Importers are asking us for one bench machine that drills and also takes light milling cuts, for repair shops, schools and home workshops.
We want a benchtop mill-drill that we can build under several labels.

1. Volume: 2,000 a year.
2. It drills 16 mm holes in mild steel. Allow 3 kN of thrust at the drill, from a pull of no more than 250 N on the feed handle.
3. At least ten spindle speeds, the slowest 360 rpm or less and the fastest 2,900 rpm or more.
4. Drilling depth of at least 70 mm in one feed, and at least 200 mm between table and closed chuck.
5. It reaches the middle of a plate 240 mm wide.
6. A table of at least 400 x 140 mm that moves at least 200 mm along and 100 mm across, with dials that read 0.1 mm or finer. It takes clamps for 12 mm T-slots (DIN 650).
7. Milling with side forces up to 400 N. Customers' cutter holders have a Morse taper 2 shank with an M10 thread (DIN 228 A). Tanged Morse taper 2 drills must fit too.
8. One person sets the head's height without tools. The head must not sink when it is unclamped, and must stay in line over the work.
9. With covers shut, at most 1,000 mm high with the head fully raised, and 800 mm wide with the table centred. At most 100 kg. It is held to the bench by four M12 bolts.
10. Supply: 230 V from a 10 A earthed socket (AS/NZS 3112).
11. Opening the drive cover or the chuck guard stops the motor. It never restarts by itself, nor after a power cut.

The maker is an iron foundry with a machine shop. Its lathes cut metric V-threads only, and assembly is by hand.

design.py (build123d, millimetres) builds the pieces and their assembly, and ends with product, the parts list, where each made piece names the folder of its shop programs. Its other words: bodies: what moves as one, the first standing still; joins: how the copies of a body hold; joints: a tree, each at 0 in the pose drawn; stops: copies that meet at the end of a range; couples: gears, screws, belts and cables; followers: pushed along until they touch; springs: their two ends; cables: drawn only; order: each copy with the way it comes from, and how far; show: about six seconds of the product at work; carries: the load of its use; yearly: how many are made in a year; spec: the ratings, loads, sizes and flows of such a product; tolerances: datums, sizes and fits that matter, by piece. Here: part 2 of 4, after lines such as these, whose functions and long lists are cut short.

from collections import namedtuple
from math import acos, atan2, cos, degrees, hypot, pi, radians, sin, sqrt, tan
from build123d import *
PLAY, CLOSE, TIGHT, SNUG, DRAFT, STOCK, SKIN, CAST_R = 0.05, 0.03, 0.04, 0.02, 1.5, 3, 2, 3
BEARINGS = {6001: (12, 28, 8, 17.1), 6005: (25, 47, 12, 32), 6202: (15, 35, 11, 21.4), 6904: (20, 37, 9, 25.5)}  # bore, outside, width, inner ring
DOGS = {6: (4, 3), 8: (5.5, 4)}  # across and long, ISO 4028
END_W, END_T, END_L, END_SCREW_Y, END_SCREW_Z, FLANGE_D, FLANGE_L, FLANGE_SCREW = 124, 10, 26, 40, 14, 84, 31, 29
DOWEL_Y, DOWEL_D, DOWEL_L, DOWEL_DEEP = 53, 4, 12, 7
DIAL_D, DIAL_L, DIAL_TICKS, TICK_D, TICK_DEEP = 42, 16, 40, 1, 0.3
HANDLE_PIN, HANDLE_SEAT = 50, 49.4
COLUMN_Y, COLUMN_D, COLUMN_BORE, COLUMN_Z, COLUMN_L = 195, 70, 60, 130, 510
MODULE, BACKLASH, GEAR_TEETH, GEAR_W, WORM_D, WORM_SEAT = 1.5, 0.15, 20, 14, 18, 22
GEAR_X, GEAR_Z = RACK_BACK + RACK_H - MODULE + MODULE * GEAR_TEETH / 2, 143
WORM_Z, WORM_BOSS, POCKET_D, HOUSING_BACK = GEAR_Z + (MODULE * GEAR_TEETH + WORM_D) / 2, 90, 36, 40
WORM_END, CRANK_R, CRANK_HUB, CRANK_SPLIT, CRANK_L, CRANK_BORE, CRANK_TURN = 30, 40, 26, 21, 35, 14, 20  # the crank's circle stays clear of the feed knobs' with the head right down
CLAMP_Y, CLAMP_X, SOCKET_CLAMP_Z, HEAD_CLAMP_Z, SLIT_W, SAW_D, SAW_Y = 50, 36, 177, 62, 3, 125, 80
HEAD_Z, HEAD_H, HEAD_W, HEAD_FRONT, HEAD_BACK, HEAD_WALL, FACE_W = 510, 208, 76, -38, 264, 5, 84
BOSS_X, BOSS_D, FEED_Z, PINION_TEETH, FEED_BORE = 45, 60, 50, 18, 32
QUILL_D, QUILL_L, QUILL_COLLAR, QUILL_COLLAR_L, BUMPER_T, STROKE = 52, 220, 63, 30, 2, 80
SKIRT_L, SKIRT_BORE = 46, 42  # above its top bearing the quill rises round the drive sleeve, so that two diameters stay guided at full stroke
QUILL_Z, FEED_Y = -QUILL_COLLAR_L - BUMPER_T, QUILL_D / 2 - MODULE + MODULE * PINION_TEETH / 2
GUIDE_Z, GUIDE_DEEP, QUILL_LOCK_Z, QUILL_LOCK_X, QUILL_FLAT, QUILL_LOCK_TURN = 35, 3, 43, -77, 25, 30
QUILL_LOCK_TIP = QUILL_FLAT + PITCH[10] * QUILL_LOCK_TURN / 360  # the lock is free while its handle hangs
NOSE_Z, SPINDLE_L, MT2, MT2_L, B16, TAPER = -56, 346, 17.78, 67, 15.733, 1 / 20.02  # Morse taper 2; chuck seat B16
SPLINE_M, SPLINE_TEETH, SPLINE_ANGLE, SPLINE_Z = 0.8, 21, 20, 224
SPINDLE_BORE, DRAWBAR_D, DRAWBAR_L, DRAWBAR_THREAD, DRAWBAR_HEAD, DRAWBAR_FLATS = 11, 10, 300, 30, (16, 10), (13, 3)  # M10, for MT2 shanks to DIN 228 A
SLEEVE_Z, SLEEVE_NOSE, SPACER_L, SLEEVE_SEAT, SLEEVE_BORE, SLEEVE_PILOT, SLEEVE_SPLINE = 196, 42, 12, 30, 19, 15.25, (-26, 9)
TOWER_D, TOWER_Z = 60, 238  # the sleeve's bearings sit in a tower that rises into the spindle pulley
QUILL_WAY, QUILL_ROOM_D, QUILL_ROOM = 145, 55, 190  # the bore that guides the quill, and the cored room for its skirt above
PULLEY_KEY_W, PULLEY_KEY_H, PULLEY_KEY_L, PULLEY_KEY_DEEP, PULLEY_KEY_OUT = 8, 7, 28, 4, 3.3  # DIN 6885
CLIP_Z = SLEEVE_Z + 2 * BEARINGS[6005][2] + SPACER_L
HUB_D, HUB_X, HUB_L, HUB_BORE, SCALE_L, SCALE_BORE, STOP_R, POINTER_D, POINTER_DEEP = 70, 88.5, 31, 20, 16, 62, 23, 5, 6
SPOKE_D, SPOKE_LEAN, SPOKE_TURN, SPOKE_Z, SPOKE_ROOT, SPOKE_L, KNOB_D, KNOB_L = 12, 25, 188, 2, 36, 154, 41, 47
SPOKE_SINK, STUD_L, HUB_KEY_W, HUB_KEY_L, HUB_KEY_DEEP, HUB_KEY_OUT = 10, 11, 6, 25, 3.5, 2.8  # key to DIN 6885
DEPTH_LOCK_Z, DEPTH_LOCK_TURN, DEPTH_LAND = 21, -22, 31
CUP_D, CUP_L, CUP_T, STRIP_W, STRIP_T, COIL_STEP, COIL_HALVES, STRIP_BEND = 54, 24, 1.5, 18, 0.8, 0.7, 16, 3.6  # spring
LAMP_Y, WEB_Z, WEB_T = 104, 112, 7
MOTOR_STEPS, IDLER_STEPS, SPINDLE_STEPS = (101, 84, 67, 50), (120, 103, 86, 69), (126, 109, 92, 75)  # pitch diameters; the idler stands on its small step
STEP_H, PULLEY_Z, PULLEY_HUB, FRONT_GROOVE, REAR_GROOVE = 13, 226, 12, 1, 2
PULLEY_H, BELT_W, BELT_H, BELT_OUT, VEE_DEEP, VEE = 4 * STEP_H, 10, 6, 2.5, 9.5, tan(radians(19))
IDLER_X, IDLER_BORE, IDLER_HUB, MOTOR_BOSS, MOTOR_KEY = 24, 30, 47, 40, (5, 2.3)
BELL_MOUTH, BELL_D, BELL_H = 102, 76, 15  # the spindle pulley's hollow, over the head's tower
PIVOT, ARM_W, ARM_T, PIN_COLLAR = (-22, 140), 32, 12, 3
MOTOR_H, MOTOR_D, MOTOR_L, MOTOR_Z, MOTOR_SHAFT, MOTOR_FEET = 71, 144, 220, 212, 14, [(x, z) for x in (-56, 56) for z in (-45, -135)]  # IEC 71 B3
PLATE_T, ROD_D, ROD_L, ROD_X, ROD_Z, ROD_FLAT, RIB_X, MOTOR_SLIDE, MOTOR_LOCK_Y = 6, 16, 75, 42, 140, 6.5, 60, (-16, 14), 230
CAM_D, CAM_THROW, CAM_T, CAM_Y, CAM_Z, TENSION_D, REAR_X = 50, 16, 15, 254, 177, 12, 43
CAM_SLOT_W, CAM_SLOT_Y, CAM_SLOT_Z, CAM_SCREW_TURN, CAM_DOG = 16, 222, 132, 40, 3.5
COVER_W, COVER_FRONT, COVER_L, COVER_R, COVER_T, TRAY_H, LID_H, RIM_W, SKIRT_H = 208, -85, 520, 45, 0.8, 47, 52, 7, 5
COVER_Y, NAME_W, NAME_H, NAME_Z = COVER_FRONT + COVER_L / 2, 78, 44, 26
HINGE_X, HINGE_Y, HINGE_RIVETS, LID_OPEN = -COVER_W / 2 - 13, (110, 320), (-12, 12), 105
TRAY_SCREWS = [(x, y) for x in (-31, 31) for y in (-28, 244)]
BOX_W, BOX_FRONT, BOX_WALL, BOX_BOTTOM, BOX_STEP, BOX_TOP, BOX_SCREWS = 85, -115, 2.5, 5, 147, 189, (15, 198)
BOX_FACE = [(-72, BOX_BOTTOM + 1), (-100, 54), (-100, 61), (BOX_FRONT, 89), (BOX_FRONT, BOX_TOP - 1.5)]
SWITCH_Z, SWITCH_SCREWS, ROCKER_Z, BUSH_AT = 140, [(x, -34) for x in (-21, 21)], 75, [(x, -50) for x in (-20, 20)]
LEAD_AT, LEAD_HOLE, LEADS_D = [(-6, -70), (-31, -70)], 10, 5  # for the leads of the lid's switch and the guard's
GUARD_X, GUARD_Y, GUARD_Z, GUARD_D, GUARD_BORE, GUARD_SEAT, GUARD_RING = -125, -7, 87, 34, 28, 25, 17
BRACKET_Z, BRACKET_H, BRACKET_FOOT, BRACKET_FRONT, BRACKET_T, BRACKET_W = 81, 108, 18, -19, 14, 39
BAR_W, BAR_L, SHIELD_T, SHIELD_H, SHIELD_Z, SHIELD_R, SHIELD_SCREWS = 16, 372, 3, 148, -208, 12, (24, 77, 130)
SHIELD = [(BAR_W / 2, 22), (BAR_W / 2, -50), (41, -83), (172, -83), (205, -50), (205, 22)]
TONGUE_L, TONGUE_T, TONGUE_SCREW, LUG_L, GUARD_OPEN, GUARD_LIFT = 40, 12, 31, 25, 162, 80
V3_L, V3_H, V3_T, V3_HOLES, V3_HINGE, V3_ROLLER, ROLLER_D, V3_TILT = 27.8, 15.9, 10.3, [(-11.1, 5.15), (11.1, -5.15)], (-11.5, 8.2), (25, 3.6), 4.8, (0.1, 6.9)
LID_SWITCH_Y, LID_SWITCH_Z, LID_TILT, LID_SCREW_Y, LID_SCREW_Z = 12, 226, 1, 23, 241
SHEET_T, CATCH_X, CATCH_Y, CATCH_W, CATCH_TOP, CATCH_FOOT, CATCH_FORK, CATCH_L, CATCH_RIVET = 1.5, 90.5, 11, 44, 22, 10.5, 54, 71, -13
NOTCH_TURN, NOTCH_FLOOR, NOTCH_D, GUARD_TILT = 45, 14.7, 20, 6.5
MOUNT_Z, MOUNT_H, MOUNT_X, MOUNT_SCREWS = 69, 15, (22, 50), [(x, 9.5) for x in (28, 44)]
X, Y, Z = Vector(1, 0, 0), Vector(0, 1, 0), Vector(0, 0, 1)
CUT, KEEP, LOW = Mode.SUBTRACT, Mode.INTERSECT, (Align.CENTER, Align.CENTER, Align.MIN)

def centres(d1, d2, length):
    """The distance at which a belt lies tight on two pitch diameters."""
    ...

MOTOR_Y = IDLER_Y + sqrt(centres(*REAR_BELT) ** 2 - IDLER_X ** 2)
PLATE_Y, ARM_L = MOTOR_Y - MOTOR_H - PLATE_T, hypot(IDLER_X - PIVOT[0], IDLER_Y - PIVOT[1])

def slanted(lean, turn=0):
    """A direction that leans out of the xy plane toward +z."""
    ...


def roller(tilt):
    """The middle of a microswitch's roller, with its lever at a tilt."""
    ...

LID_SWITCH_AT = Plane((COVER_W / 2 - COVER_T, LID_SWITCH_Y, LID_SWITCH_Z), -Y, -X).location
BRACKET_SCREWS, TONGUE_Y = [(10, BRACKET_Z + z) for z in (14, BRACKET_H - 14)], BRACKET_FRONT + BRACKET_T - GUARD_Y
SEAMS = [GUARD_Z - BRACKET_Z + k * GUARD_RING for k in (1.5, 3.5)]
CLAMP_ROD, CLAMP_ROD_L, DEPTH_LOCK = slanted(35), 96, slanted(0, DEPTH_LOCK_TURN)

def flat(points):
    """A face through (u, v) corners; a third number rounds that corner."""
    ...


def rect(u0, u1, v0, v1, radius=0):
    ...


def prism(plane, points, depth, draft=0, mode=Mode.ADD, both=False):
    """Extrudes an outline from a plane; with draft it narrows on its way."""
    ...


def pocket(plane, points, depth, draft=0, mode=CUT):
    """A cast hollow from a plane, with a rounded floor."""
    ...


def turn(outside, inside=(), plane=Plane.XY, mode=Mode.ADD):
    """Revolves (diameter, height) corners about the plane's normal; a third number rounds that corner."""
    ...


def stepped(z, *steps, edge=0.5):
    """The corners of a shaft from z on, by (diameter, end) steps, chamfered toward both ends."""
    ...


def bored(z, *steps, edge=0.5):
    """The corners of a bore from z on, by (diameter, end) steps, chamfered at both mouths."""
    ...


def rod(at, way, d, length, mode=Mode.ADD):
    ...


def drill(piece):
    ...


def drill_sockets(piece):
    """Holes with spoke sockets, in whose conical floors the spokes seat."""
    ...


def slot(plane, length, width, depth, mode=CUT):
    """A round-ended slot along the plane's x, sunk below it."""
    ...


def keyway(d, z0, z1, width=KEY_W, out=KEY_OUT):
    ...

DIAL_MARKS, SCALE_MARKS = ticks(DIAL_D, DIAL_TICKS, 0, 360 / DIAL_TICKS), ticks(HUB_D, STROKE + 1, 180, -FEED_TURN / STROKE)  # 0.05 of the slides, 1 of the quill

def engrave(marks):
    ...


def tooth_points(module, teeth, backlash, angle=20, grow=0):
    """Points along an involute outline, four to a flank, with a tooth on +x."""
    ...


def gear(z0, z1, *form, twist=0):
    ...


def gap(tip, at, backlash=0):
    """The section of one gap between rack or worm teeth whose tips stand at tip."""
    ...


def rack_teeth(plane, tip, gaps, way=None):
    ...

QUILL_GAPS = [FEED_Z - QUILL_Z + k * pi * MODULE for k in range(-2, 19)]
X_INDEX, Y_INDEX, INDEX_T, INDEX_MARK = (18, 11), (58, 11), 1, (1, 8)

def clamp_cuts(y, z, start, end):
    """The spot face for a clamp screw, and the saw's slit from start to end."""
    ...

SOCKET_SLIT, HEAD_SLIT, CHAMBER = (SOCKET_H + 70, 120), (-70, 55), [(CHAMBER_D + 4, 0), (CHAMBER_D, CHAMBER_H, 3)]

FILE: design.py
WORM_OUT, WORM_THREAD, WORM_TIP, WORM_BACKLASH, CRANK_FLAT = WORM_BOSS + 3 - GEAR_X, (-8, 8), WORM_D + 2 * MODULE, BACKLASH, 6
WORM_NECK, WORM_GROOVE, WORM_GROOVE_W = 12.5, WORM_OUT - 14, DOGS[6][0] + 0.2

WORM_STEM = stepped(WORM_THREAD[1], (13.5, WORM_NECK), (WORM_SEAT - PLAY, WORM_GROOVE - WORM_GROOVE_W / 2), (16, WORM_GROOVE + WORM_GROOVE_W / 2), (WORM_SEAT - PLAY, WORM_OUT - 3), (28, WORM_OUT), (CRANK_BORE - PLAY, WORM_OUT + CRANK_HUB))


def worm_blank():
    with BuildPart() as worm:
        turn([(WORM_TIP, WORM_THREAD[0]), (WORM_TIP, WORM_THREAD[1])])
        turn(WORM_STEM)
    return worm.part


def make_worm():
    lead = pi * MODULE
    with BuildPart() as worm:
        add(worm_blank())
        one_turn = Solid.sweep((Plane.XZ * flat(gap(WORM_TIP / 2, 0, WORM_BACKLASH))).face(), Wire([Edge.make_helix(lead, lead, WORM_TIP / 2)]), is_frenet=True)
        for k in range(-3, 3):
            add(one_turn.moved(Pos(0, 0, k * lead)), mode=CUT)
        turn(WORM_STEM)
        prism(Plane.YZ.offset(-CRANK_FLAT), rect(-7, 7, WORM_OUT + 7, WORM_OUT + 17), -2, mode=CUT)
    return worm.part


def crank_casting(stock=0):
    with BuildPart() as crank:
        turn([(37, -stock), (38.5, CRANK_SPLIT), (37, CRANK_HUB + stock)])
        turn([(21, CRANK_SPLIT - 6, 2), (22, CRANK_SPLIT), (21, CRANK_L + stock)], plane=Plane((CRANK_R, 0, 0)))
        prism(Plane.XY.offset(CRANK_SPLIT), [(0, -14), (CRANK_R, -8), (CRANK_R, 8), (0, 14)], 4.5, 5, both=True)
    return crank.part


def make_crank():
    with BuildPart() as crank:
        add(crank_casting())
        drill("crank")
    return crank.part


LEVER_D, LEVER_BEND = 10, 15
COLUMN_LEVER, MOTOR_LEVER, TENSION_LEVER = (LEVER_D, 70, 90, 105), (LEVER_D, 34, 90, 38), (TENSION_D, 108, 47, 74)  # stock, stem, bend, arm


def make_lever(d, stem, angle, arm):
    with BuildPart() as lever:
        with BuildLine(Plane.XZ):
            bend = JernArc(Line((0, 0), (0, stem)) @ 1, Z, 1.5 * d, -angle)
            Line(*[(p.X, p.Z) for p in (bend @ 1, bend @ 1 + arm * slanted(90 - angle))])
        with BuildSketch():
            Circle(d / 2)
        sweep()
    return lever.part


def make_tension_lever():
    with BuildPart() as lever:
        add(make_lever(*TENSION_LEVER))
        drill("tension lever")  # the dog of the cam's screw sits in this pocket and carries the torque
    return lever.part


GRIP_L, GRIP_DEEP = 36, 33


def make_lever_grip():
    with BuildPart() as grip:
        turn([(16, 0), (14.6, GRIP_L, 2)])
        rod((0, 0, 0), Z, LEVER_D - 0.3, GRIP_DEEP, CUT)
    return grip.part


def make_clamp_screw():
    with BuildPart() as screw:
        cone = lambda z: 2 * (15 - (z - 14) * CLAMP_ROD.Z) / CLAMP_ROD.X
        turn([(8, -58), (10, -57), (10, 0), (24, 0), (32, 6), (32, 17.3), (cone(30), 30)])
        drill_sockets("clamp screw")
    return screw.part


# Head
def head_casting():
    past = STOCK + 6
    with BuildPart() as head:
        prism(Plane.YZ, rect(HEAD_FRONT - past, COLUMN_Y, -past, HEAD_H + past), HEAD_W / 2, both=True)
        prism(Plane.YZ, rect(HEAD_FRONT - past, HEAD_FRONT + 18, -past, HEAD_H + past), FACE_W / 2, DRAFT, both=True)
        rod((0, COLUMN_Y, -past), Z, COLUMN_D + 16, HEAD_H + 2 * past)
        prism(Plane.YZ, rect(COLUMN_Y - 9, HEAD_BACK + past, ROD_Z - 12, HEAD_H + past), REAR_X + 1.5, DRAFT, both=True)
        prism(Plane.YZ, rect(COLUMN_Y - 12, HEAD_BACK + past, ROD_Z - 15, ROD_Z + 15, 6), RIB_X, DRAFT, both=True)
        prism(Plane.YZ, rect(COLUMN_Y, COLUMN_Y + CLAMP_Y + 15, HEAD_CLAMP_Z - 17, HEAD_CLAMP_Z + 17, 8), CLAMP_X + 2, DRAFT, both=True)
        turn([(BOSS_D, -BOSS_X - 2), (BOSS_D + 2.5, 0), (BOSS_D, BOSS_X + 2)], plane=Plane((0, FEED_Y, FEED_Z), Y, X))
        prism(Plane.YZ, rect(BRACKET_FRONT - 3, BRACKET_FRONT + BRACKET_W + 3, QUILL_LOCK_Z - 13, BRACKET_Z + BRACKET_H + 3, 6), -BOSS_X - 2, DRAFT)
        prism(Plane.YZ, rect(HEAD_FRONT - STOCK, HEAD_BACK + STOCK, -STOCK, HEAD_H + STOCK), RIB_X + 1, DRAFT, KEEP, both=True)
        turn([(TOWER_D + 4, HEAD_H), (TOWER_D + 4, TOWER_Z + STOCK - 1), (SLEEVE_CORE - 2, TOWER_Z + STOCK)])
    return head.part

def head_rooms(past=STOCK):
    """The lamp's room below the web and the open room above it."""
    inner, back = HEAD_W / 2 - HEAD_WALL, COLUMN_Y - COLUMN_D / 2 - 7
    with BuildPart() as rooms:
        pocket(Plane.XY.offset(-past), rect(-inner, inner, FEED_Y + 22, back, 8), WEB_Z + past, mode=Mode.ADD)
        boss = [(inner, back, 8), (PIVOT[0] + 14, back, 8), (PIVOT[0] + 14, PIVOT[1] - 14, 8), (-inner, PIVOT[1] - 14, 8)]
        pocket(Plane.XY.offset(HEAD_H + past), [(-inner, 33, 4), (inner, 33, 4), *boss], WEB_Z + WEB_T - HEAD_H - past, mode=Mode.ADD)
    return rooms.part


COLUMN_TOP, COLUMN_CORE, SLEEVE_CORE, CLIP_D, CLIP_W, FEED_SEAT = COLUMN_Z + COLUMN_L - HEAD_Z, 62, 41, 49.5, 1.85, (20, -16)
BEARING_SEAT = BEARINGS[6005][1] - SNUG


def make_head():
    with BuildPart() as head:
        add(head_casting())
        add(head_rooms(), mode=CUT)
        prism(Plane.XY, rect(-RIB_X, RIB_X, HEAD_FRONT, HEAD_BACK), HEAD_H, mode=KEEP)
        rod(HEAD_H * Z, Z, TOWER_D, TOWER_Z - HEAD_H)
        for side in (-1, 1):
            prism(Plane.YZ.offset(side * BOSS_X), rect(HEAD_FRONT, LAMP_Y, 0, HEAD_H), side * STOCK, mode=CUT)
            prism(Plane.YZ.offset(side * REAR_X), rect(LAMP_Y, HEAD_BACK, ROD_Z + 15, HEAD_H), side * STOCK, mode=CUT)
        turn(bored(0, (QUILL_D, QUILL_WAY), (QUILL_ROOM_D, QUILL_ROOM), (SLEEVE_CORE, SLEEVE_Z), (BEARING_SEAT, CLIP_Z), (CLIP_D, CLIP_Z + CLIP_W), (BEARING_SEAT, TOWER_Z)), mode=CUT)
        turn([(COLUMN_D + 1, 0), (COLUMN_D, 0.5), (COLUMN_D, COLUMN_TOP), (COLUMN_CORE, COLUMN_TOP), (COLUMN_CORE, HEAD_H)], plane=Plane((0, COLUMN_Y, 0)), mode=CUT)
        turn([(FEED_SEAT[0], -BOSS_X), FEED_SEAT, (FEED_BORE, FEED_SEAT[1]), (FEED_BORE, BOSS_X)], plane=Plane((0, FEED_Y, FEED_Z), Y, X), mode=CUT)
        clamp_cuts(COLUMN_Y, HEAD_CLAMP_Z, *HEAD_SLIT)
        prism(Plane.XZ.offset(-HEAD_BACK), rect(-CAM_SLOT_W / 2, CAM_SLOT_W / 2, CAM_SLOT_Z, HEAD_H + 10, 6), HEAD_BACK - CAM_SLOT_Y, mode=CUT)  # for the tension cam
        drill("vents")  # for the lamp
        drill("lamp")
        drill("head")
    return head.part


DRIFT_Z, QUILL_BORE, TOP_W, TOP_SEAT = 74, 34, BEARINGS[6904][2], QUILL_L - SKIRT_L
QUILL_DRIFT, QUILL_GROOVE = (DRIFT_Z + NOSE_Z - QUILL_Z, 30, 10), (GUIDE_Z - QUILL_Z + STROKE / 2 - 1, STROKE + 2 + DOGS[8][0], DOGS[8][0] + 0.1, GUIDE_DEEP + 0.3)  # middle, length, width, depth
QUILL_LAND = (QUILL_LOCK_Z - QUILL_Z - 6, QUILL_LOCK_Z - QUILL_Z + STROKE + 6)


def make_quill():
    with BuildPart() as quill:
        turn(stepped(0, (QUILL_COLLAR, QUILL_COLLAR_L), (QUILL_D - CLOSE, QUILL_L), edge=1),
             bored(0, (BEARING_SEAT, 13), (40, 16), (QUILL_BORE, TOP_SEAT - TOP_W), (BEARINGS[6904][1] - SNUG, TOP_SEAT))[:-1] + bored(TOP_SEAT + 3, (SKIRT_BORE, QUILL_L))[1:])
        rack_teeth(Plane.YZ, QUILL_D / 2, QUILL_GAPS)
        slot(Plane((0, -QUILL_D / 2, QUILL_GROOVE[0]), Z, -Y), *QUILL_GROOVE[1:])  # guide groove
        prism(Plane.YZ.offset(-QUILL_FLAT), rect(-10, 10, *QUILL_LAND), -2, mode=CUT)  # for the lock screw
        slot(Plane((QUILL_D / 2, 0, QUILL_DRIFT[0]), Z, X), *QUILL_DRIFT[1:], QUILL_D)  # for the drift
    return quill.part


def make_bumper():
    with BuildPart() as ring:
        turn([(QUILL_COLLAR - 2, 0), (QUILL_COLLAR - 2, BUMPER_T)], [(QUILL_D - 1.2, 0), (QUILL_D - 1.2, BUMPER_T)])
    return ring.part


JOURNAL_Z, TOP_Z, TANG_L, TANG_W, PILOT_D = QUILL_Z - NOSE_Z + 1, QUILL_Z - NOSE_Z + TOP_SEAT, 26, 6.6, 14.75
TOP_SHOULDER = TOP_Z - TOP_W - 0.5  # stands clear of the upper bearing, so that the nut sets the end play
RING_D, RING_BORE, RING_T = 45, 22, 6
SPLINE = (SPLINE_M, SPLINE_TEETH, 0.1, SPLINE_ANGLE)


def spindle_blank(stock=0):
    """The spindle as turned; stock stays in its taper for grinding."""
    with BuildPart() as spindle:
        root, tip = SPLINE_M * (SPLINE_TEETH - 2.5), SPLINE_M * (SPLINE_TEETH + 2)
        turn(stepped(0, (RING_BORE - PLAY, RING_T), (24, 14), (31, JOURNAL_Z), (25, JOURNAL_Z + 13), (24, TOP_SHOULDER), (20, TOP_Z - 1.5), (18.5, TOP_Z + 1), (20, TOP_Z + 9), (root, SPLINE_Z), (tip, SPINDLE_L))[:-2] + [(tip, SPINDLE_L)])
        turn([(MT2 - stock, 0), (PILOT_D, (MT2 - stock - PILOT_D) / TAPER), (PILOT_D, MT2_L), (SPINDLE_BORE, MT2_L), (SPINDLE_BORE, SPINDLE_L - 0.5), (SPINDLE_BORE + 1, SPINDLE_L)], mode=CUT)
    return spindle.part


def make_spindle():
    with BuildPart() as spindle:
        add(spindle_blank())
        with BuildPart(mode=Mode.PRIVATE) as outline:
            rod((0, 0, 0), Z, 40, SPLINE_Z)
            gear(SPLINE_Z, SPINDLE_L, *SPLINE)
        add(outline.part, mode=KEEP)
        slot(Plane((15, 0, DRIFT_Z), Z, X), TANG_L, TANG_W, 30)  # for tang and drift
    return spindle.part


def make_drawbar():
    (d, high), (flats, collar) = DRAWBAR_HEAD, DRAWBAR_FLATS
    with BuildPart() as bar:
        turn([(DRAWBAR_D, -DRAWBAR_L), (DRAWBAR_D, 0), (d, 0), (d, collar)])
        hexagon(flats, collar, high - collar)
    return bar.part


def make_chip_ring():
    with BuildPart() as ring:
        turn(stepped(0, (RING_D, RING_T), edge=1), bored(0, (RING_BORE, RING_T)))
    return ring.part


SLEEVE_L = PULLEY_Z + PULLEY_H - SLEEVE_Z
SLEEVE_KEY, SLEEVE_HUB, SLEEVE_END, SLEEVE_GROOVE = SLEEVE_L - (PULLEY_H - BELL_H) / 2, PULLEY_Z + BELL_H - SLEEVE_Z, SLEEVE_L + 12, (23.9, 1.3)  # groove to DIN 471


def sleeve_spline():
    return tooth_points(SPLINE_M, SPLINE_TEETH, -0.1, SPLINE_ANGLE, 0.25)


def make_drive_sleeve():
    with BuildPart() as sleeve:
        turn(stepped(-SLEEVE_NOSE, (24.5, -4), (25, -SLEEVE_GROOVE[1]), (SLEEVE_GROOVE[0], 0), (25, CLIP_Z - SLEEVE_Z), (30, SLEEVE_HUB - 4), (36, SLEEVE_HUB), (SLEEVE_SEAT, SLEEVE_END)),
             bored(-SLEEVE_NOSE, (SLEEVE_BORE, SLEEVE_SPLINE[0]), (SLEEVE_PILOT, SLEEVE_SPLINE[1]), (SLEEVE_BORE, SLEEVE_END)))
        prism(Plane.XY, sleeve_spline(), SLEEVE_NOSE, mode=CUT, both=True)
        slot(Plane((SLEEVE_SEAT / 2, 0, SLEEVE_KEY), Z, X), PULLEY_KEY_L, PULLEY_KEY_W, PULLEY_KEY_DEEP)
    return sleeve.part


SLEEVE_SPACER, SCREW_SPACER, IDLER_SPACER = (25.2, 30, SPACER_L), (12.2, 16, FLANGE_L - 2 * BEARINGS[6001][2]), (15.2, 19, PULLEY_H - 2 * BEARINGS[6202][2])


def make_spacer(bore, outside, length):  # between inner rings
    with BuildPart() as spacer:
        turn(stepped(0, (outside, length), edge=0.3), bored(0, (bore, length), edge=0.3))
    return spacer.part


PINION_W, ARBOR_D, ARBOR_END, PINION_END, DEPTH_AT = 26, 16, -BOSS_X - STRIP_W - 2, -BOSS_X - CUP_L - 10, BOSS_X + 0.2 + DEPTH_LOCK_Z
TAIL_SLIT, TAIL_FLOOR, TAIL_SAW, TAIL_RUN = 1, 4.3, 40, (PINION_END - 20, -BOSS_X - 1)


def make_pinion_shaft():  # its land is knurled, so that the depth collar's screw bites
    with BuildPart() as shaft:
        turn(stepped(PINION_END, (8, ARBOR_END - 2), (6.2, ARBOR_END), (ARBOR_D, -BOSS_X), (20 - PLAY, 0), (22, PINION_W / 2 + 14),
                     (FEED_BORE - PLAY, DEPTH_AT - 4.5), (DEPTH_LAND, DEPTH_AT + 4.5), (FEED_BORE - PLAY, HUB_X), (HUB_BORE - CLOSE, HUB_X + HUB_L)))
        gear(-PINION_W / 2, PINION_W / 2, MODULE, PINION_TEETH, BACKLASH)
        slot(Plane((0, TAIL_SLIT / 2, 0), Z, Y) * Pos(sum(TAIL_RUN) / 2, -TAIL_FLOOR - TAIL_SAW / 2), TAIL_RUN[1] - TAIL_RUN[0] + TAIL_SAW, TAIL_SAW, TAIL_SLIT)  # takes the spring's tail
        slot(Plane((0, -HUB_BORE / 2, HUB_X + HUB_L / 2), Z, -Y), HUB_KEY_L, HUB_KEY_W, HUB_KEY_DEEP)
    return shaft.part


def make_feed_hub():
    cone = lambda z: 2 * (SPOKE_ROOT - (z - SPOKE_Z) * sin(radians(SPOKE_LEAN))) / cos(radians(SPOKE_LEAN))
    with BuildPart() as hub:
        edge = SPOKE_Z + (cone(SPOKE_Z) - HUB_D) / 2 / tan(radians(SPOKE_LEAN))
        turn([(HUB_D - 1, 0), (HUB_D, 0.5), (HUB_D, edge), (cone(HUB_L), HUB_L)], bored(0, (HUB_BORE, HUB_L)))
        keyway(HUB_BORE, 0, HUB_L, HUB_KEY_W, HUB_KEY_OUT)
        drill_sockets("hub")
    return hub.part


COLLAR_L = HUB_X - BOSS_X - 0.4


def make_depth_collar():
    with BuildPart() as collar:
        turn(stepped(0, (SCALE_BORE + 0.1, SCALE_L), (HUB_D, COLLAR_L)), bored(0, (54, 6), (FEED_BORE, COLLAR_L)))
        drill("depth collar")
    return collar.part


def make_scale_ring():
    with BuildPart() as ring:
        turn(stepped(0, (HUB_D, SCALE_L), edge=0.2), bored(0, (SCALE_BORE, SCALE_L)))
        engrave(SCALE_MARKS)
    return ring.part


def make_depth_pointer():
    tip = BOSS_X - HEAD_W / 2
    with BuildPart() as pointer:
        turn([(POINTER_D - 1, -POINTER_DEEP), (POINTER_D - PLAY, 1 - POINTER_DEEP), (POINTER_D - PLAY, tip - 4), (0.6, tip)])
    return pointer.part


def make_spoke(length=SPOKE_L):
    with BuildPart() as spoke:
        turn(stepped(-SPOKE_SINK - STUD_L, (8, -SPOKE_SINK - 2), (6.2, -SPOKE_SINK), (SPOKE_D - 0.03, 0), (SPOKE_D, length), (6.2, length + 2), (8, length + STUD_L), edge=0.8))
    return spoke.part


INSERT_D, INSERT_L, INSERT_COLLAR = 14, 38, 3


def make_knob_insert():  # knurled, inside the knob
    with BuildPart() as insert:
        turn(stepped(0, (18, INSERT_COLLAR), (INSERT_D, INSERT_L)))
        rod((0, 0, 0), Z, 8, STUD_L + 3, CUT)
        rod((0, 0, 0), Z, 6.8, STUD_L + 6, CUT)
    return insert.part


KNOB_WIDEST = KNOB_L - 11


def make_knob():
    with BuildPart() as knob:
        with BuildSketch(Plane.XZ):
            with BuildLine():
                Polyline((0, KNOB_L), (0, 0), (10, 0), (10.8, 14))
                Spline((10.8, 14), (15.5, 26), (KNOB_D / 2, KNOB_WIDEST), tangents=((0.06, 1), (0.04, 1)))
                Spline((KNOB_D / 2, KNOB_WIDEST), (14, KNOB_L - 3), (0, KNOB_L), tangents=((-0.04, 1), (-1, 0)))
            make_face()
        revolve(axis=Axis.Z)
        add(make_knob_insert().moved(Pos(0, 0, -INSERT_COLLAR)), mode=CUT)
        rod((0, 0, 0), Z, 10, 20, CUT)
    return knob.part


TAIL = ARBOR_D / 2 + 0.3
FIRST_BEND = 90 + degrees(atan2(STRIP_BEND, TAIL))
SPIRAL = [(FIRST_BEND, STRIP_BEND), *[(180, hypot(TAIL, STRIP_BEND) + STRIP_BEND + k * COIL_STEP) for k in range(COIL_HALVES)], (-90, STRIP_BEND)]
TAIL_L, HOOK_L = TAIL - TAIL_FLOOR - 0.2, 2


def spiral():
    """The middle line of the return spring: tail, coils and hook."""
    with BuildLine() as line:
        last = Line((TAIL - TAIL_L, 0), (TAIL, 0))
        for angle, radius in SPIRAL:
            last = JernArc(last @ 1, last % 1, radius, angle)
        Line(last @ 1, last @ 1 + HOOK_L * (last % 1))
    return line.wire()


def make_return_spring():
    with BuildPart() as spring:
        with BuildSketch(Plane.YZ.offset(TAIL - TAIL_L)):
            Rectangle(STRIP_T, STRIP_W)
        sweep(path=spiral())
    return spring.part


HOOK, HOOK_WAY = spiral() @ 1, spiral() % 1
NOTCHES, NOTCH_W, NOTCH_DEEP, CUP_HOLE = (270, 30, 150), 4.2, 4.5, 8.5


def make_spring_cup():
    with BuildPart() as cup:
        turn([(CUP_D, 0), (CUP_D, CUP_L, 3 + CUP_T), (CUP_HOLE, CUP_L)], [(CUP_D - 2 * CUP_T, 0), (CUP_D - 2 * CUP_T, CUP_L - CUP_T, 3), (CUP_HOLE, CUP_L - CUP_T)])
        for angle in NOTCHES:
            prism(Plane.XY.rotated((0, 0, angle)), rect(20, 30, -NOTCH_W / 2, NOTCH_W / 2), NOTCH_DEEP, mode=CUT)  # set the spring's preload
        prism(Plane(HOOK, HOOK_WAY, Z), rect(-10, 3, -1.5, 3.5), STRIP_W + 2, mode=CUT)  # takes its hook
    return cup.part


QUILL_LOCK_L = -QUILL_LOCK_X - QUILL_LOCK_TIP


def make_quill_lock_screw():
    with BuildPart() as screw:
        turn(stepped(0, (10, QUILL_LOCK_L - 7.5), (9 - PLAY, QUILL_LOCK_L + 7.5), edge=0.8))
        drill("quill lock screw")
    return screw.part


def make_quill_lock_handle():
    with BuildPart() as handle:
        turn(stepped(-86, (12, -70), (9, -29), (15, 8), edge=1))
        drill("quill lock handle")
    return handle.part


# Belt drive
def pulley_rim(steps):
    """The outline of a stepped pulley with a Z groove in each step."""
    points = []
    for k, d in enumerate(steps):
        top, mid, root = d + 2 * BELT_OUT, (k + 0.5) * STEP_H, BELT_W / 2 - VEE_DEEP * VEE
        points += [(top, k * STEP_H), (top, mid - BELT_W / 2), (top - 2 * VEE_DEEP, mid - root), (top - 2 * VEE_DEEP, mid + root), (top, mid + BELT_W / 2), (top, (k + 1) * STEP_H)]
    return points


def pulley_recess(steps, hub, past=0):
    """The corners of the hollow that is cast into a pulley's large end."""
    deep = (steps[0] - hub - 36) * 0.6
    return [(steps[0] - 22 + past * 10 / 6, -past), (hub + 14, deep, 3)], [(hub - 0.1 * past, -past), (hub + 0.1 * deep, deep)]


def pulley_casting(steps, hollow, bore, boss=0):
    tops = [d + 2 * BELT_OUT + 3 for d in steps]
    with BuildPart() as pulley:
        turn([p for k, d in enumerate(tops) for p in ((d + 1, k * STEP_H + SKIN, 2) if k else (d + 1, -SKIN), (d, (k + 1) * STEP_H + SKIN))])
        turn(*hollow, mode=CUT)
        if boss:
            turn([(MOTOR_BOSS + 2.5, -boss - SKIN), (MOTOR_BOSS + 3.8, -SKIN)])
        turn([(bore - 3, -boss - SKIN), (bore - 7, PULLEY_H - 6, 2)], mode=CUT)
    return pulley.part


def motor_pulley_blank():
    """What the lathe cuts of the motor's pulley."""
    with BuildPart() as pulley:
        turn([(MOTOR_BOSS - 1, -PULLEY_HUB), (MOTOR_BOSS, 0.5 - PULLEY_HUB), (MOTOR_BOSS, 0), *pulley_rim(MOTOR_STEPS)], bored(-PULLEY_HUB, (MOTOR_SHAFT, PULLEY_H)))
    return pulley.part


def make_motor_pulley():
    with BuildPart() as pulley:
        add(motor_pulley_blank())
        turn(*pulley_recess(MOTOR_STEPS, MOTOR_BOSS + 4), mode=CUT)
        keyway(MOTOR_SHAFT, -PULLEY_HUB, PULLEY_H, *MOTOR_KEY)
        drill("motor pulley")
    return pulley.part


def make_spindle_pulley():
    with BuildPart() as pulley:
        turn(pulley_rim(SPINDLE_STEPS), [(BELL_MOUTH, 0), (BELL_D, BELL_H), *bored(BELL_H, (SLEEVE_SEAT, PULLEY_H))])
        keyway(SLEEVE_SEAT, 0, PULLEY_H, PULLEY_KEY_W, PULLEY_KEY_OUT)
    return pulley.part


def idler_blank():
    _, d, w, _ = BEARINGS[6202]
    with BuildPart() as pulley:
        turn(pulley_rim(IDLER_STEPS), bored(0, (d - SNUG, w), (IDLER_BORE, PULLEY_H - w), (d - SNUG, PULLEY_H)))
    return pulley.part


def make_idler_pulley():
    with BuildPart() as pulley:
        add(idler_blank())
        turn(*pulley_recess(IDLER_STEPS, IDLER_HUB), mode=CUT)
    return pulley.part


def make_idler_arm():
    with BuildPart() as arm:
        slot(Plane((ARM_L / 2, 0, ARM_T)), ARM_L + ARM_W, ARM_W, ARM_T, Mode.ADD)
        drill("idler arm")
    return arm.part


def make_arm_pin(shank):
    with BuildPart() as pin:
        turn(stepped(-ARM_T, (15 + TIGHT, 0), (20, PIN_COLLAR), *[(d, PIN_COLLAR + z) for d, z in shank]))
    return pin.part


PIVOT_SHANK, IDLER_SHANK = [(15 - PLAY, 37)], [(15, PULLEY_H), (14.3, PULLEY_H + 1.1), (15, PULLEY_H + 4)]
ROD_SEAT, ROD_SINK = [(x, ROD_Z - MOTOR_Z) for x in (-ROD_X, ROD_X)], 13.6


def motor_plate_outline():
    return flat(rect(-70, 70, -150, -10, 8)) - flat(rect(-28, 28, -130, -60, 12))


def make_motor_plate():
    with BuildPart() as plate:
        extrude(motor_plate_outline(), PLATE_T)
        with Locations(*[(x, z, PLATE_T) for x, z in ROD_SEAT]):
            CounterSinkHole(3.3, ROD_SINK / 2, counter_sink_angle=90)
        drill("motor plate")
    return plate.part


ROD_LAND = [PLATE_Y - MOTOR_LOCK_Y - inward + side * LEVER_D / 2 for inward, side in zip(MOTOR_SLIDE[::-1], (-1, 1))]


def make_slide_rod():
    with BuildPart() as pin:
        turn(stepped(0, (ROD_D - PLAY, ROD_L), edge=1))
        rod((0, 0, 0), Z, 6, 14, CUT)
        rod((0, 0, 0), Z, 5, 17, CUT)
        prism(Plane.YZ.offset(ROD_FLAT), rect(-8, 8, *ROD_LAND), 2, mode=CUT)  # its ends stop the slide
    return pin.part


def make_tension_cam():
    with BuildPart() as cam:
        turn(stepped(0, (CAM_D, CAM_T)))
        drill("cam")
    return cam.part

# Belt cover and switch box
def pan(depth, inset):
    """A face of a drawn pan with a stepped rim: its outside at inset 0, its inside at one thickness."""
    def outline(out):
        return rect(-COVER_W / 2 - out, COVER_W / 2 + out, -COVER_L / 2 - out, COVER_L / 2 + out, COVER_R + out)
    with BuildPart() as form:
        step = depth - COVER_T + inset
        prism(Plane.XY.offset(inset), outline(-inset), step - inset)
        prism(Plane.XY.offset(step), outline(RIM_W - inset), depth + SKIRT_H - step)
        floor, ledge, _ = form.edges().filter_by(Plane.XY).group_by(Axis.Z)
        rim = form.faces().filter_by(Axis.Z).sort_by(Axis.Z)[1].outer_wire().edges()
        fillet(floor, 6.5 - inset)
        fillet([e for e in ledge if e not in rim], 2.5 + inset)
        fillet(rim, 3 - inset)
    return form.part


MOTOR_SLOT = (0, MOTOR_Y - COVER_Y - sum(MOTOR_SLIDE) / 2, 62 + MOTOR_SLIDE[1] - MOTOR_SLIDE[0], 62)
TRAY_HOLES = [((x, y - COVER_Y, 0), Z, d) for (x, y), d in [((0, 0), TOWER_D + 2), (PIVOT, 24), (LEAD_AT[0], LEAD_HOLE), *[(at, 6.6) for at in TRAY_SCREWS]]]
HINGE_HOLES = lambda side, z: [((side * COVER_W / 2, y + k - COVER_Y, z), X, 3.2) for y in HINGE_Y for k in HINGE_RIVETS]
LID_SWITCH_SCREWS = [(LID_SWITCH_AT * Pos(x, y, -COVER_T)).position for x, y in V3_HOLES]
LID_SCREW, CATCH_RIVETS = Vector(COVER_W / 2, LID_SCREW_Y, LID_SCREW_Z), [(CATCH_X + CATCH_RIVET, CATCH_Y + y) for y in HINGE_RIVETS]
TRAY_HOLES += HINGE_HOLES(-1, TRAY_H - 16) + [(p - (0, COVER_Y, HEAD_H), X, d) for p, d in [(LID_SCREW, 7), *[(p, 3.4) for p in LID_SWITCH_SCREWS]]]
NAME_RIVETS = [(x * (NAME_W / 2 - 5.5), z * (NAME_H / 2 - 5.5)) for x in (-1, 1) for z in (-1, 1)]
LID_HOLES = HINGE_HOLES(1, LID_H - 16) + [((x, -COVER_L / 2, LID_H - NAME_Z + z), Y, 3.2) for x, z in NAME_RIVETS] + [((-x, y - COVER_Y, 0), Z, 3.2) for x, y in CATCH_RIVETS]


def make_pan(depth, pierced):
    with BuildPart() as shell:
        add(pan(depth, 0))
        add(pan(depth, COVER_T), mode=CUT)
        for at, way, d in pierced:
            rod(Vector(at) - 3 * way, way, d, 6, CUT)
    return shell.part


def make_tray():
    with BuildPart() as tray:
        add(make_pan(TRAY_H, TRAY_HOLES))
        out = RIM_W - 3
        prism(Plane.XY, rect(-COVER_W / 2 - out, COVER_W / 2 + out, -COVER_L / 2 - out, COVER_L / 2 + out, COVER_R + out), TRAY_H, mode=KEEP)
        slot(Plane((*MOTOR_SLOT[:2], COVER_T), Y, Z), *MOTOR_SLOT[2:], COVER_T)
    return tray.part


def make_lid():
    return make_pan(LID_H, LID_HOLES)


CATCH_Z = HEAD_H + TRAY_H + LID_H - COVER_T
CATCH_DROP, CATCH_EYE = CATCH_Z - LID_SWITCH_Z - roller(LID_TILT).Y - ROLLER_D / 2, (LID_SCREW_Y - CATCH_Y, LID_SCREW_Z + 0.4 - CATCH_Z, 6)


def make_lid_catch():  # hangs inside the lid: one leg presses the switch, the other takes the lid screw
    t, half = SHEET_T, CATCH_W / 2
    top = [(-t, -t, t), (-CATCH_TOP, -t), (-CATCH_TOP, 0), (0, 0, 2 * t)]
    with BuildPart() as catch:
        prism(Plane.XZ, top + [(0, -CATCH_FORK), (-t, -CATCH_FORK)], half, both=True)
        prism(Plane.XZ.offset(2), top + [(0, t - CATCH_DROP, t), (CATCH_FOOT, t - CATCH_DROP), (CATCH_FOOT, -CATCH_DROP), (-t, -CATCH_DROP, 2 * t)], half - 2)
        prism(Plane.YZ, rect(2, half, -CATCH_L, -CATCH_FORK), -t)
        rod((0, *CATCH_EYE[:2]), -X, CATCH_EYE[2], t, CUT)
        for y in HINGE_RIVETS:
            rod((CATCH_RIVET, y, 0), -Z, 3.2, t, CUT)
    return catch.part


def make_nameplate():
    with BuildPart() as plate:
        prism(Plane.XY, rect(-NAME_W / 2, NAME_W / 2, -NAME_H / 2, NAME_H / 2, 1.5), INDEX_T)
        with Locations(*NAME_RIVETS):
            Hole(1.6)
    return plate.part


ROCKER_SLOPE = degrees(atan2(BOX_FACE[2][0] - BOX_FACE[3][0], BOX_FACE[3][1] - BOX_FACE[2][1]))
ROCKER_Y = BOX_FACE[2][0] - (ROCKER_Z - BOX_FACE[2][1]) * tan(radians(ROCKER_SLOPE))


def box_body(inset):
    """The switch box as a solid, drafted toward its front: its outside at inset 0, its room at one wall."""
    half = BOX_W / 2 - inset
    with BuildPart() as body:
        prism(Plane.XZ.offset(-HEAD_FRONT), rect(-half, half, BOX_BOTTOM + inset, BOX_TOP - inset), HEAD_FRONT - BOX_FRONT - inset, 1)
        face = [(HEAD_FRONT + 20, -20), (BOX_FACE[0][0] + 15, -20), *BOX_FACE[1:-1], (BOX_FRONT, BOX_TOP + 20), (HEAD_FRONT + 20, BOX_TOP + 20)]
        view = offset(flat(face), -inset, kind=Kind.INTERSECTION, mode=Mode.PRIVATE) if inset else flat(face)
        edge = BOX_W / 2 - 8 - 0.4 * inset
        loft([Plane.YZ.offset(x) * Pos(back, 0) * view for x, back in ((-edge - 9, 12), (-edge, 0), (edge, 0), (edge + 9, 12))], ruled=True, mode=KEEP)
        for side in (-1, 1):
            corner = [(edge - 1.6, BOX_FRONT + inset), (edge + 10.4, BOX_FRONT + inset + 16), (BOX_W, BOX_FRONT)]
            prism(Plane.XY.offset(BOX_STEP - inset), [(side * x, y) for x, y in corner], BOX_TOP, mode=CUT)
    return body.part


def box_moulding():
    front = Plane.XZ.offset(-BOX_FRONT)
    with BuildPart() as box:
        add(box_body(0))
        add(box_body(BOX_WALL), mode=CUT)
        back = Plane((0, HEAD_FRONT, BOX_SCREWS[0]), X, -Y)
        with BuildPart(mode=Mode.PRIVATE) as boss:
            turn([(9, 0), (10, 27), (13, 27), (13.6, 45)], plane=back)
            prism(back, rect(-1.2, 1.2, -10, 0), 45, -0.5)
            add(box_body(1), mode=KEEP)
        add(boss.part)
        turn([(5.1, 0), (4.5, 30), (9, 30), (9.8, 50)], plane=back, mode=CUT)
        prism(Plane.XZ.offset(-HEAD_FRONT), [(1, BOX_TOP - 1), (15, BOX_TOP - 1), (15, BOX_SCREWS[1] + 7, 6), (1, BOX_SCREWS[1] + 7, 6)], 3)
        rod((8, HEAD_FRONT, BOX_SCREWS[1]), -Y, 4.5, 3, CUT)
        for x, z in SWITCH_SCREWS:
            turn([(7.4, 1), (7, 11)], plane=Plane((x, BOX_FRONT, SWITCH_Z + z), X, Y))
            rod((x, BOX_FRONT, SWITCH_Z + z), Y, 2.8, 11, CUT)
        prism(front, rect(-19, 19, SWITCH_Z - 26, SWITCH_Z + 32, 2), -BOX_WALL, mode=CUT)
        prism(front, rect(-14.2, 14.2, ROCKER_Z - 5.2, ROCKER_Z + 6.4), -16, mode=CUT)
    return box.part


def make_switch_box():
    with BuildPart() as box:
        add(box_moulding())
        drill("box")
    return box.part


# Chuck guard
BRACKET_ARM, EYE_R, SEAM_DEEP = GUARD_X + BOSS_X + GUARD_D / 2 + 3, 3.2, 0.5


def seam(z):
    """The U-shaped seam round one of the pivot's tongues."""
    with BuildLine() as line:
        FilletPolyline((BRACKET_ARM - 2, z - 8.5), (BRACKET_ARM + 24, z - 8.5), (BRACKET_ARM + 24, z + 8.5), (BRACKET_ARM - 2, z + 8.5), radius=8)
    return line.wire()


def make_guard_bracket():
    front, low = Plane.XZ.offset(-BRACKET_FRONT), GUARD_Z - BRACKET_Z
    with BuildPart() as bracket:
        prism(front, rect(-BRACKET_FOOT, 0, 0, BRACKET_H), -BRACKET_W)
        prism(front, rect(BRACKET_ARM, -BRACKET_FOOT, low, low + 5 * GUARD_RING), -BRACKET_T)
        for z in SEAMS:
            extrude(front * Face(seam(z).offset_2d(TICK_D / 2)), SEAM_DEEP, Y, mode=CUT)
        drill("bracket")
    return bracket.part


def eye(length, y0, y1):
    """The outline of one of the pivot's rings, with a tongue along x."""
    with BuildSketch() as face:
        Circle(GUARD_D / 2)
        add(flat(rect(0, length, y0, y1)))
        fillet([v for v in face.vertices() if 1 < v.X < length - 1 and y0 - 0.1 < v.Y < y1 + 0.1], EYE_R)
    return face.sketch


KNUCKLE, LUG = (TONGUE_L, TONGUE_Y, TONGUE_Y + TONGUE_T), (LUG_L, -GUARD_D / 2, BRACKET_FRONT - GUARD_Y)


def make_guard_knuckle():
    with BuildPart() as knuckle:
        extrude(eye(*KNUCKLE), GUARD_RING)
        rod((0, 0, 0), Z, GUARD_BORE, GUARD_RING, CUT)
        drill("knuckle")
    return knuckle.part


def make_guard_spacer():
    with BuildPart() as spacer:
        turn(stepped(0, (GUARD_D, GUARD_RING - 0.2)), bored(0, (GUARD_BORE + 0.1, GUARD_RING - 0.2)))
    return spacer.part


GUARD_L, O_RING_Z = 5 * GUARD_RING, 3.5 * GUARD_RING
SQUARE, BAR_CORNER, BAR_PORT, NOTCH_AT = BAR_W + 0.4, 2, 5, (NOTCH_FLOOR + NOTCH_D / 2) * slanted(0, NOTCH_TURN)


def make_guard_sleeve():
    with BuildPart() as sleeve:
        journal = GUARD_BORE - 0.1
        turn(stepped(0, (GUARD_SEAT - 0.1, GUARD_RING - 0.3), (journal, O_RING_Z - 1.3), (GUARD_BORE - 3.4, O_RING_Z + 1.35), (journal, GUARD_L - GUARD_RING), (GUARD_D, GUARD_L)))
        prism(Plane.XY, rect(-SQUARE / 2, SQUARE / 2, -SQUARE / 2, SQUARE / 2, BAR_CORNER), GUARD_L, mode=CUT)
        rod(NOTCH_AT + (GUARD_L - GUARD_RING) * Z, Z, NOTCH_D, GUARD_RING, CUT)  # the switch's roller lies here while the guard is shut
        drill("guard sleeve")
    return sleeve.part


MOUNT = [(MOUNT_X[1], 12, 3), (20, 48, 5), (-5, 48, 5), (-5, 27, 5), (MOUNT_X[0], 13, 3)]


def make_switch_mount():
    t, (x0, x1) = SHEET_T, MOUNT_X
    with BuildPart() as mount:
        prism(Plane.XY, [(x0, TONGUE_Y + 2 * t), (x1, TONGUE_Y + 2 * t), *MOUNT], t)
        prism(Plane.YZ.offset(x0), [(TONGUE_Y + y, *rest) for y, *rest in [(0, 0, 2 * t), (4, 0), (4, t), (t, t, t), (t, MOUNT_H), (0, MOUNT_H)]], x1 - x0)
        for x, z in MOUNT_SCREWS:
            rod((x, TONGUE_Y, z), Y, 4.5, t, CUT)
        drill("switch mount")
    return mount.part


def make_guard_ring():
    with BuildPart() as ring:
        extrude(eye(*LUG), GUARD_RING - 0.3)
        rod((0, 0, 0), Z, GUARD_SEAT, GUARD_RING, CUT)
        drill("guard ring")
    return ring.part


def bar_section():
    half = BAR_W / 2
    side = [(half, 1.5 - half), (half, -4.3), (half - 0.7, -3.6), (half, -2.9), (half, 2.9), (half - 0.7, 3.6), (half, 4.3), (half, half - 1.5)]
    return [(x * c - y * s, x * s + y * c) for c, s in ((1, 0), (0, 1), (-1, 0), (0, -1)) for x, y in side]


def make_guard_bar():
    with BuildPart() as bar:
        prism(Plane.XY, bar_section(), BAR_L)
        rod((0, 0, 0), Z, BAR_PORT, BAR_L, CUT)
        drill("bar")
    return bar.part


def make_shield():
    with BuildPart() as shield:
        with BuildSketch():
            with BuildLine():
                FilletPolyline(*SHIELD, radius=SHIELD_R + SHIELD_T)
                offset(amount=SHIELD_T, side=Side.LEFT)
            make_face()
        extrude(amount=SHIELD_H)
        for z in SHIELD_SCREWS:
            rod((0, 0, z), X, 4.5, BAR_W, CUT)
    return shield.part


# Bought parts
SCREW_HEADS = {"ISO4762": {4: (7, 4, 3), 5: (8.5, 5, 4), 6: (10, 6, 5), 8: (13, 8, 6), 10: (16, 10, 8)}, "ISO7380": {5: (9.5, 2.75, 3), 6: (10.5, 3.3, 4)},
               "ISO7045": {3: (5.6, 2.4, 0), 3.5: (6.6, 2.9, 0), 4: (8, 3.1, 0)}}  # across, high, key
FLATS = {3: 5.5, 6: 10, 8: 13, 10: 16}


def hexagon(across, z, height, mode=Mode.ADD):
    prism(Plane.XY.offset(z), [tuple(across / sqrt(3) * slanted(0, 60 * k))[:2] for k in range(6)], height, mode=mode)


def shank(d, length):
    return [(d - 1.2, -length), (d, 0.6 - length), (d, 0)]


def make_screw(kind, d, length):
    across, high, key = SCREW_HEADS[kind][d]
    with BuildPart() as screw:
        turn(shank(d, length) + [(across, 0), (across, high, 0.5 if kind == "ISO4762" else 0.6 * high)])
        if key:
            hexagon(key, high, -0.55 * high, CUT)
        else:
            with Locations((0, 0, high)), PolarLocations(0, 2, angular_range=180):
                Box(d, 0.9, high, mode=CUT)
    return screw.part


def make_countersunk_screw(length):
    with BuildPart() as screw:
        turn(shank(6, length)[:2] + [(6, -3.72), (13.44, 0)])
        hexagon(4, 0, -2.5, CUT)
    return screw.part


def make_set_screw(d, length):
    with BuildPart() as screw:
        turn(shank(d, length))
        hexagon(d / 2, 0, -d / 2, CUT)
    return screw.part


def make_dog_screw(d, length):
    across, long = DOGS[d]
    with BuildPart() as screw:
        turn([(across, -length), (across, long - length), (d, long - length + (d - across) / 2), (d, 0)])
        hexagon(d / 2, 0, -d / 2, CUT)
    return screw.part


def make_bolt(length):
    with BuildPart() as bolt:
        turn(shank(6, length))
        hexagon(FLATS[6], 0, 4)
    return bolt.part


def make_thumb_screw(d, length):
    with BuildPart() as screw:
        turn(shank(d, length) + stepped(0, (4 * d, d - 1)))
        with PolarLocations(2 * d + 0.3, 24):
            Cylinder(0.7, d, align=LOW, mode=CUT)
    return screw.part


def make_clamping_lever():
    with BuildPart() as lever:
        turn(shank(8, 25) + [(13, 0), (13, 6), (18.5, 6), (16.3, 26, 1.5)])
        prism(Plane.XZ, [(0, 12), (63, 31.5, 2), (63, 39, 2), (0, 24)], 5.5, both=True)
    return lever.part


def make_shoulder_screw():
    with BuildPart() as screw:
        turn(shank(6, 11) + [(8, 0), (8, HANDLE_PIN), (13, HANDLE_PIN), (13, HANDLE_PIN + 5.5, 0.6)])
        hexagon(4, HANDLE_PIN + 5.5, -3.3, CUT)
    return screw.part


def make_nut(d, high, dome=False):
    with BuildPart() as nut:
        hexagon(FLATS[d], 0, high)
        turn(stepped(0, (1.24 * FLATS[d], high), edge=0.11 * FLATS[d]), mode=KEEP)
        if dome:
            turn([(15.2, high), (15.2, 20, 7.5)])
        rod((0, 0, 0), Z, d, 12 if dome else high, CUT)
    return nut.part


def make_bearing_nut(d, outside, high):
    with BuildPart() as nut:
        turn([(outside - 6, 0), (outside, 1.7), (outside, high)], [(d, 0), (d, high)])
        with PolarLocations(outside / 2, 4):
            Box(4, min(high - 2, 5), high, align=LOW, mode=CUT)
    return nut.part


def make_rivet_nut():  # before its neck is folded
    with BuildPart() as nut:
        turn([(6.1, -12), (6.9, -11.6), (6.9, 0), (10, 0), (10, 1)], [(5, -12), (5, -6.5), (5.6, -6.5), (5.6, 1)])
        with Locations((0, 0, -12)), PolarLocations(3.45, 24):
            Box(0.3, 0.41, 11.4, align=LOW, mode=CUT)
    return nut.part


def make_grease_nipple():
    with BuildPart() as nipple:
        turn(shank(10, 5.5) + [(6, 0), (6, 3), (4.9, 4.4), (4.9, 5.8), (6.5, 6.8), (6.5, 7.9), (3.2, 10.5)])
        with BuildSketch():
            RegularPolygon(5.5, 6, major_radius=False, rotation=30)
        extrude(amount=3)
        rod((0, 0, 3), -Z, 2.5, 8.5, CUT)
    return nipple.part


def make_ring(bore, outside, high):
    with BuildPart() as ring:
        turn([(outside, 0), (outside, high)], [(bore, 0), (bore, high)])
    return ring.part


def make_bearing(number, inner):
    bore, outside, width, ring = BEARINGS[number]
    with BuildPart() as race:
        if inner:
            turn([(ring, 0), (ring, width)], bored(0, (bore, width), edge=0.3))
        else:
            shield = [(outside - 5, 0), (outside - 5, 0.3), (ring + 0.1, 0.3)]
            turn(stepped(0, (outside, width), edge=0.3), shield + [(d, width - z) for d, z in shield[::-1]])
    return race.part


def make_split_ring(bore, outside, high, slit):
    """A circlip, a spring pin or a spring washer."""
    with BuildPart() as ring:
        add(make_ring(bore, outside, high))
        prism(Plane.XY, rect(-slit / 2, slit / 2, -outside, 0), high, mode=CUT)
    return ring.part


def make_dowel():
    with BuildPart() as pin:
        turn(stepped(0, (DOWEL_D, DOWEL_L), edge=0.4))
    return pin.part


def make_o_ring(bore, cord):
    with BuildPart() as ring:
        Torus((bore + cord) / 2, cord / 2)
    return ring.part


def make_plug():
    with BuildPart() as plug:
        prism(Plane.XY, rect(-18, 18, -17, 17, 12), 30, 10)
        turn([(14, 30), (9, 55)])
        with PolarLocations(9, 3, 90):
            Box(6.3, 1.6, 34)
    return plug.part


def make_key(width, high, length):
    with BuildPart() as key:
        slot(Plane.XY.offset(high), length, width, high, Mode.ADD)
    return key.part


def make_rivet(grip):
    with BuildPart() as rivet:
        turn([(5.2, -grip - 1.8, 1.7), (5.2, -grip), (3, -grip), (3, 0), (5.2, 0), (5.2, 1.8, 1.7)])
    return rivet.part


CHUCK_Z, CHUCK_L, ARBOR_L, ARBOR_THREAD = -7, 102, 64, 24  # DIN 228 A, Morse taper 2


def make_arbor():
    seat = CHUCK_Z + 2
    with BuildPart() as arbor:
        turn([(B16 - 24 * TAPER, seat - 26), (B16 + 2 * TAPER, seat), (MT2 + 0.02 - seat * TAPER, seat), (MT2 + 0.02 - 58 * TAPER, 58), (14, 58), (14, ARBOR_L)])
        rod((0, 0, ARBOR_L), -Z, DRAWBAR_D, ARBOR_THREAD, CUT)
    return arbor.part


def make_chuck():  # body, sleeve and closed jaws are drawn as one
    with BuildPart() as chuck:
        sleeve = [(57, -54), (58, -46), (56.6, -45), (58, -44), (58, -36), (56.6, -35), (56.6, -30), (58, -29), (58, -21), (56.6, -20), (58, -19), (58, -12, 3)]
        turn([(22, -90), (45, -80), (45, -59), (53, -59), *sleeve, (42, -8), (42, 0, 2)])
        turn([(B16 - 0.02 - 26 * TAPER, -26), (B16 - 0.02, 0)], mode=CUT)
        with Locations((0, 0, -59)), PolarLocations(27, 32):
            Box(9, 2.2, 5, align=LOW, mode=CUT)  # teeth for the key
        with Locations((0, 0, -45), (0, 0, -30)), PolarLocations(29, 48):
            Box(1.2, 1.6, 10, align=LOW, mode=CUT)  # the sleeve's two knurled bands
        for k in range(3):
            rod(-67 * Z + 15 * slanted(0, 120 * k + 90), slanted(0, 120 * k + 90), 8, 10, CUT)
        turn([(9, -CHUCK_L), (16, -90)])
        with Locations((0, 0, -CHUCK_L)), PolarLocations(5, 3, 90):
            Box(10, 0.8, 12, align=LOW, mode=CUT)  # between the jaws
    return chuck.part


def make_belt(d1, d2, length):
    span, low = centres(d1, d2, length), BELT_W / 2 - BELT_H * VEE
    s = (d1 - d2) / 2 / span
    c = sqrt(1 - s * s)
    top = [(d1 / 2 * s, d1 / 2 * c), (span + d2 / 2 * s, d2 / 2 * c)]
    bottom = [(x, -y) for x, y in top]
    with BuildPart() as belt:
        with BuildLine() as path:
            Line(*top)
            ThreePointArc(top[1], (span + d2 / 2, 0), bottom[1])
            Line(*bottom[::-1])
            ThreePointArc(bottom[0], (-d1 / 2, 0), top[0])
        section = [(BELT_OUT, -BELT_W / 2), (BELT_OUT, BELT_W / 2), (BELT_OUT - BELT_H, low), (BELT_OUT - BELT_H, -low)]
        sweep(Plane((*top[0], 0), (s, c, 0), (c, -s, 0)) * flat(section), path.wire())
    return belt.part
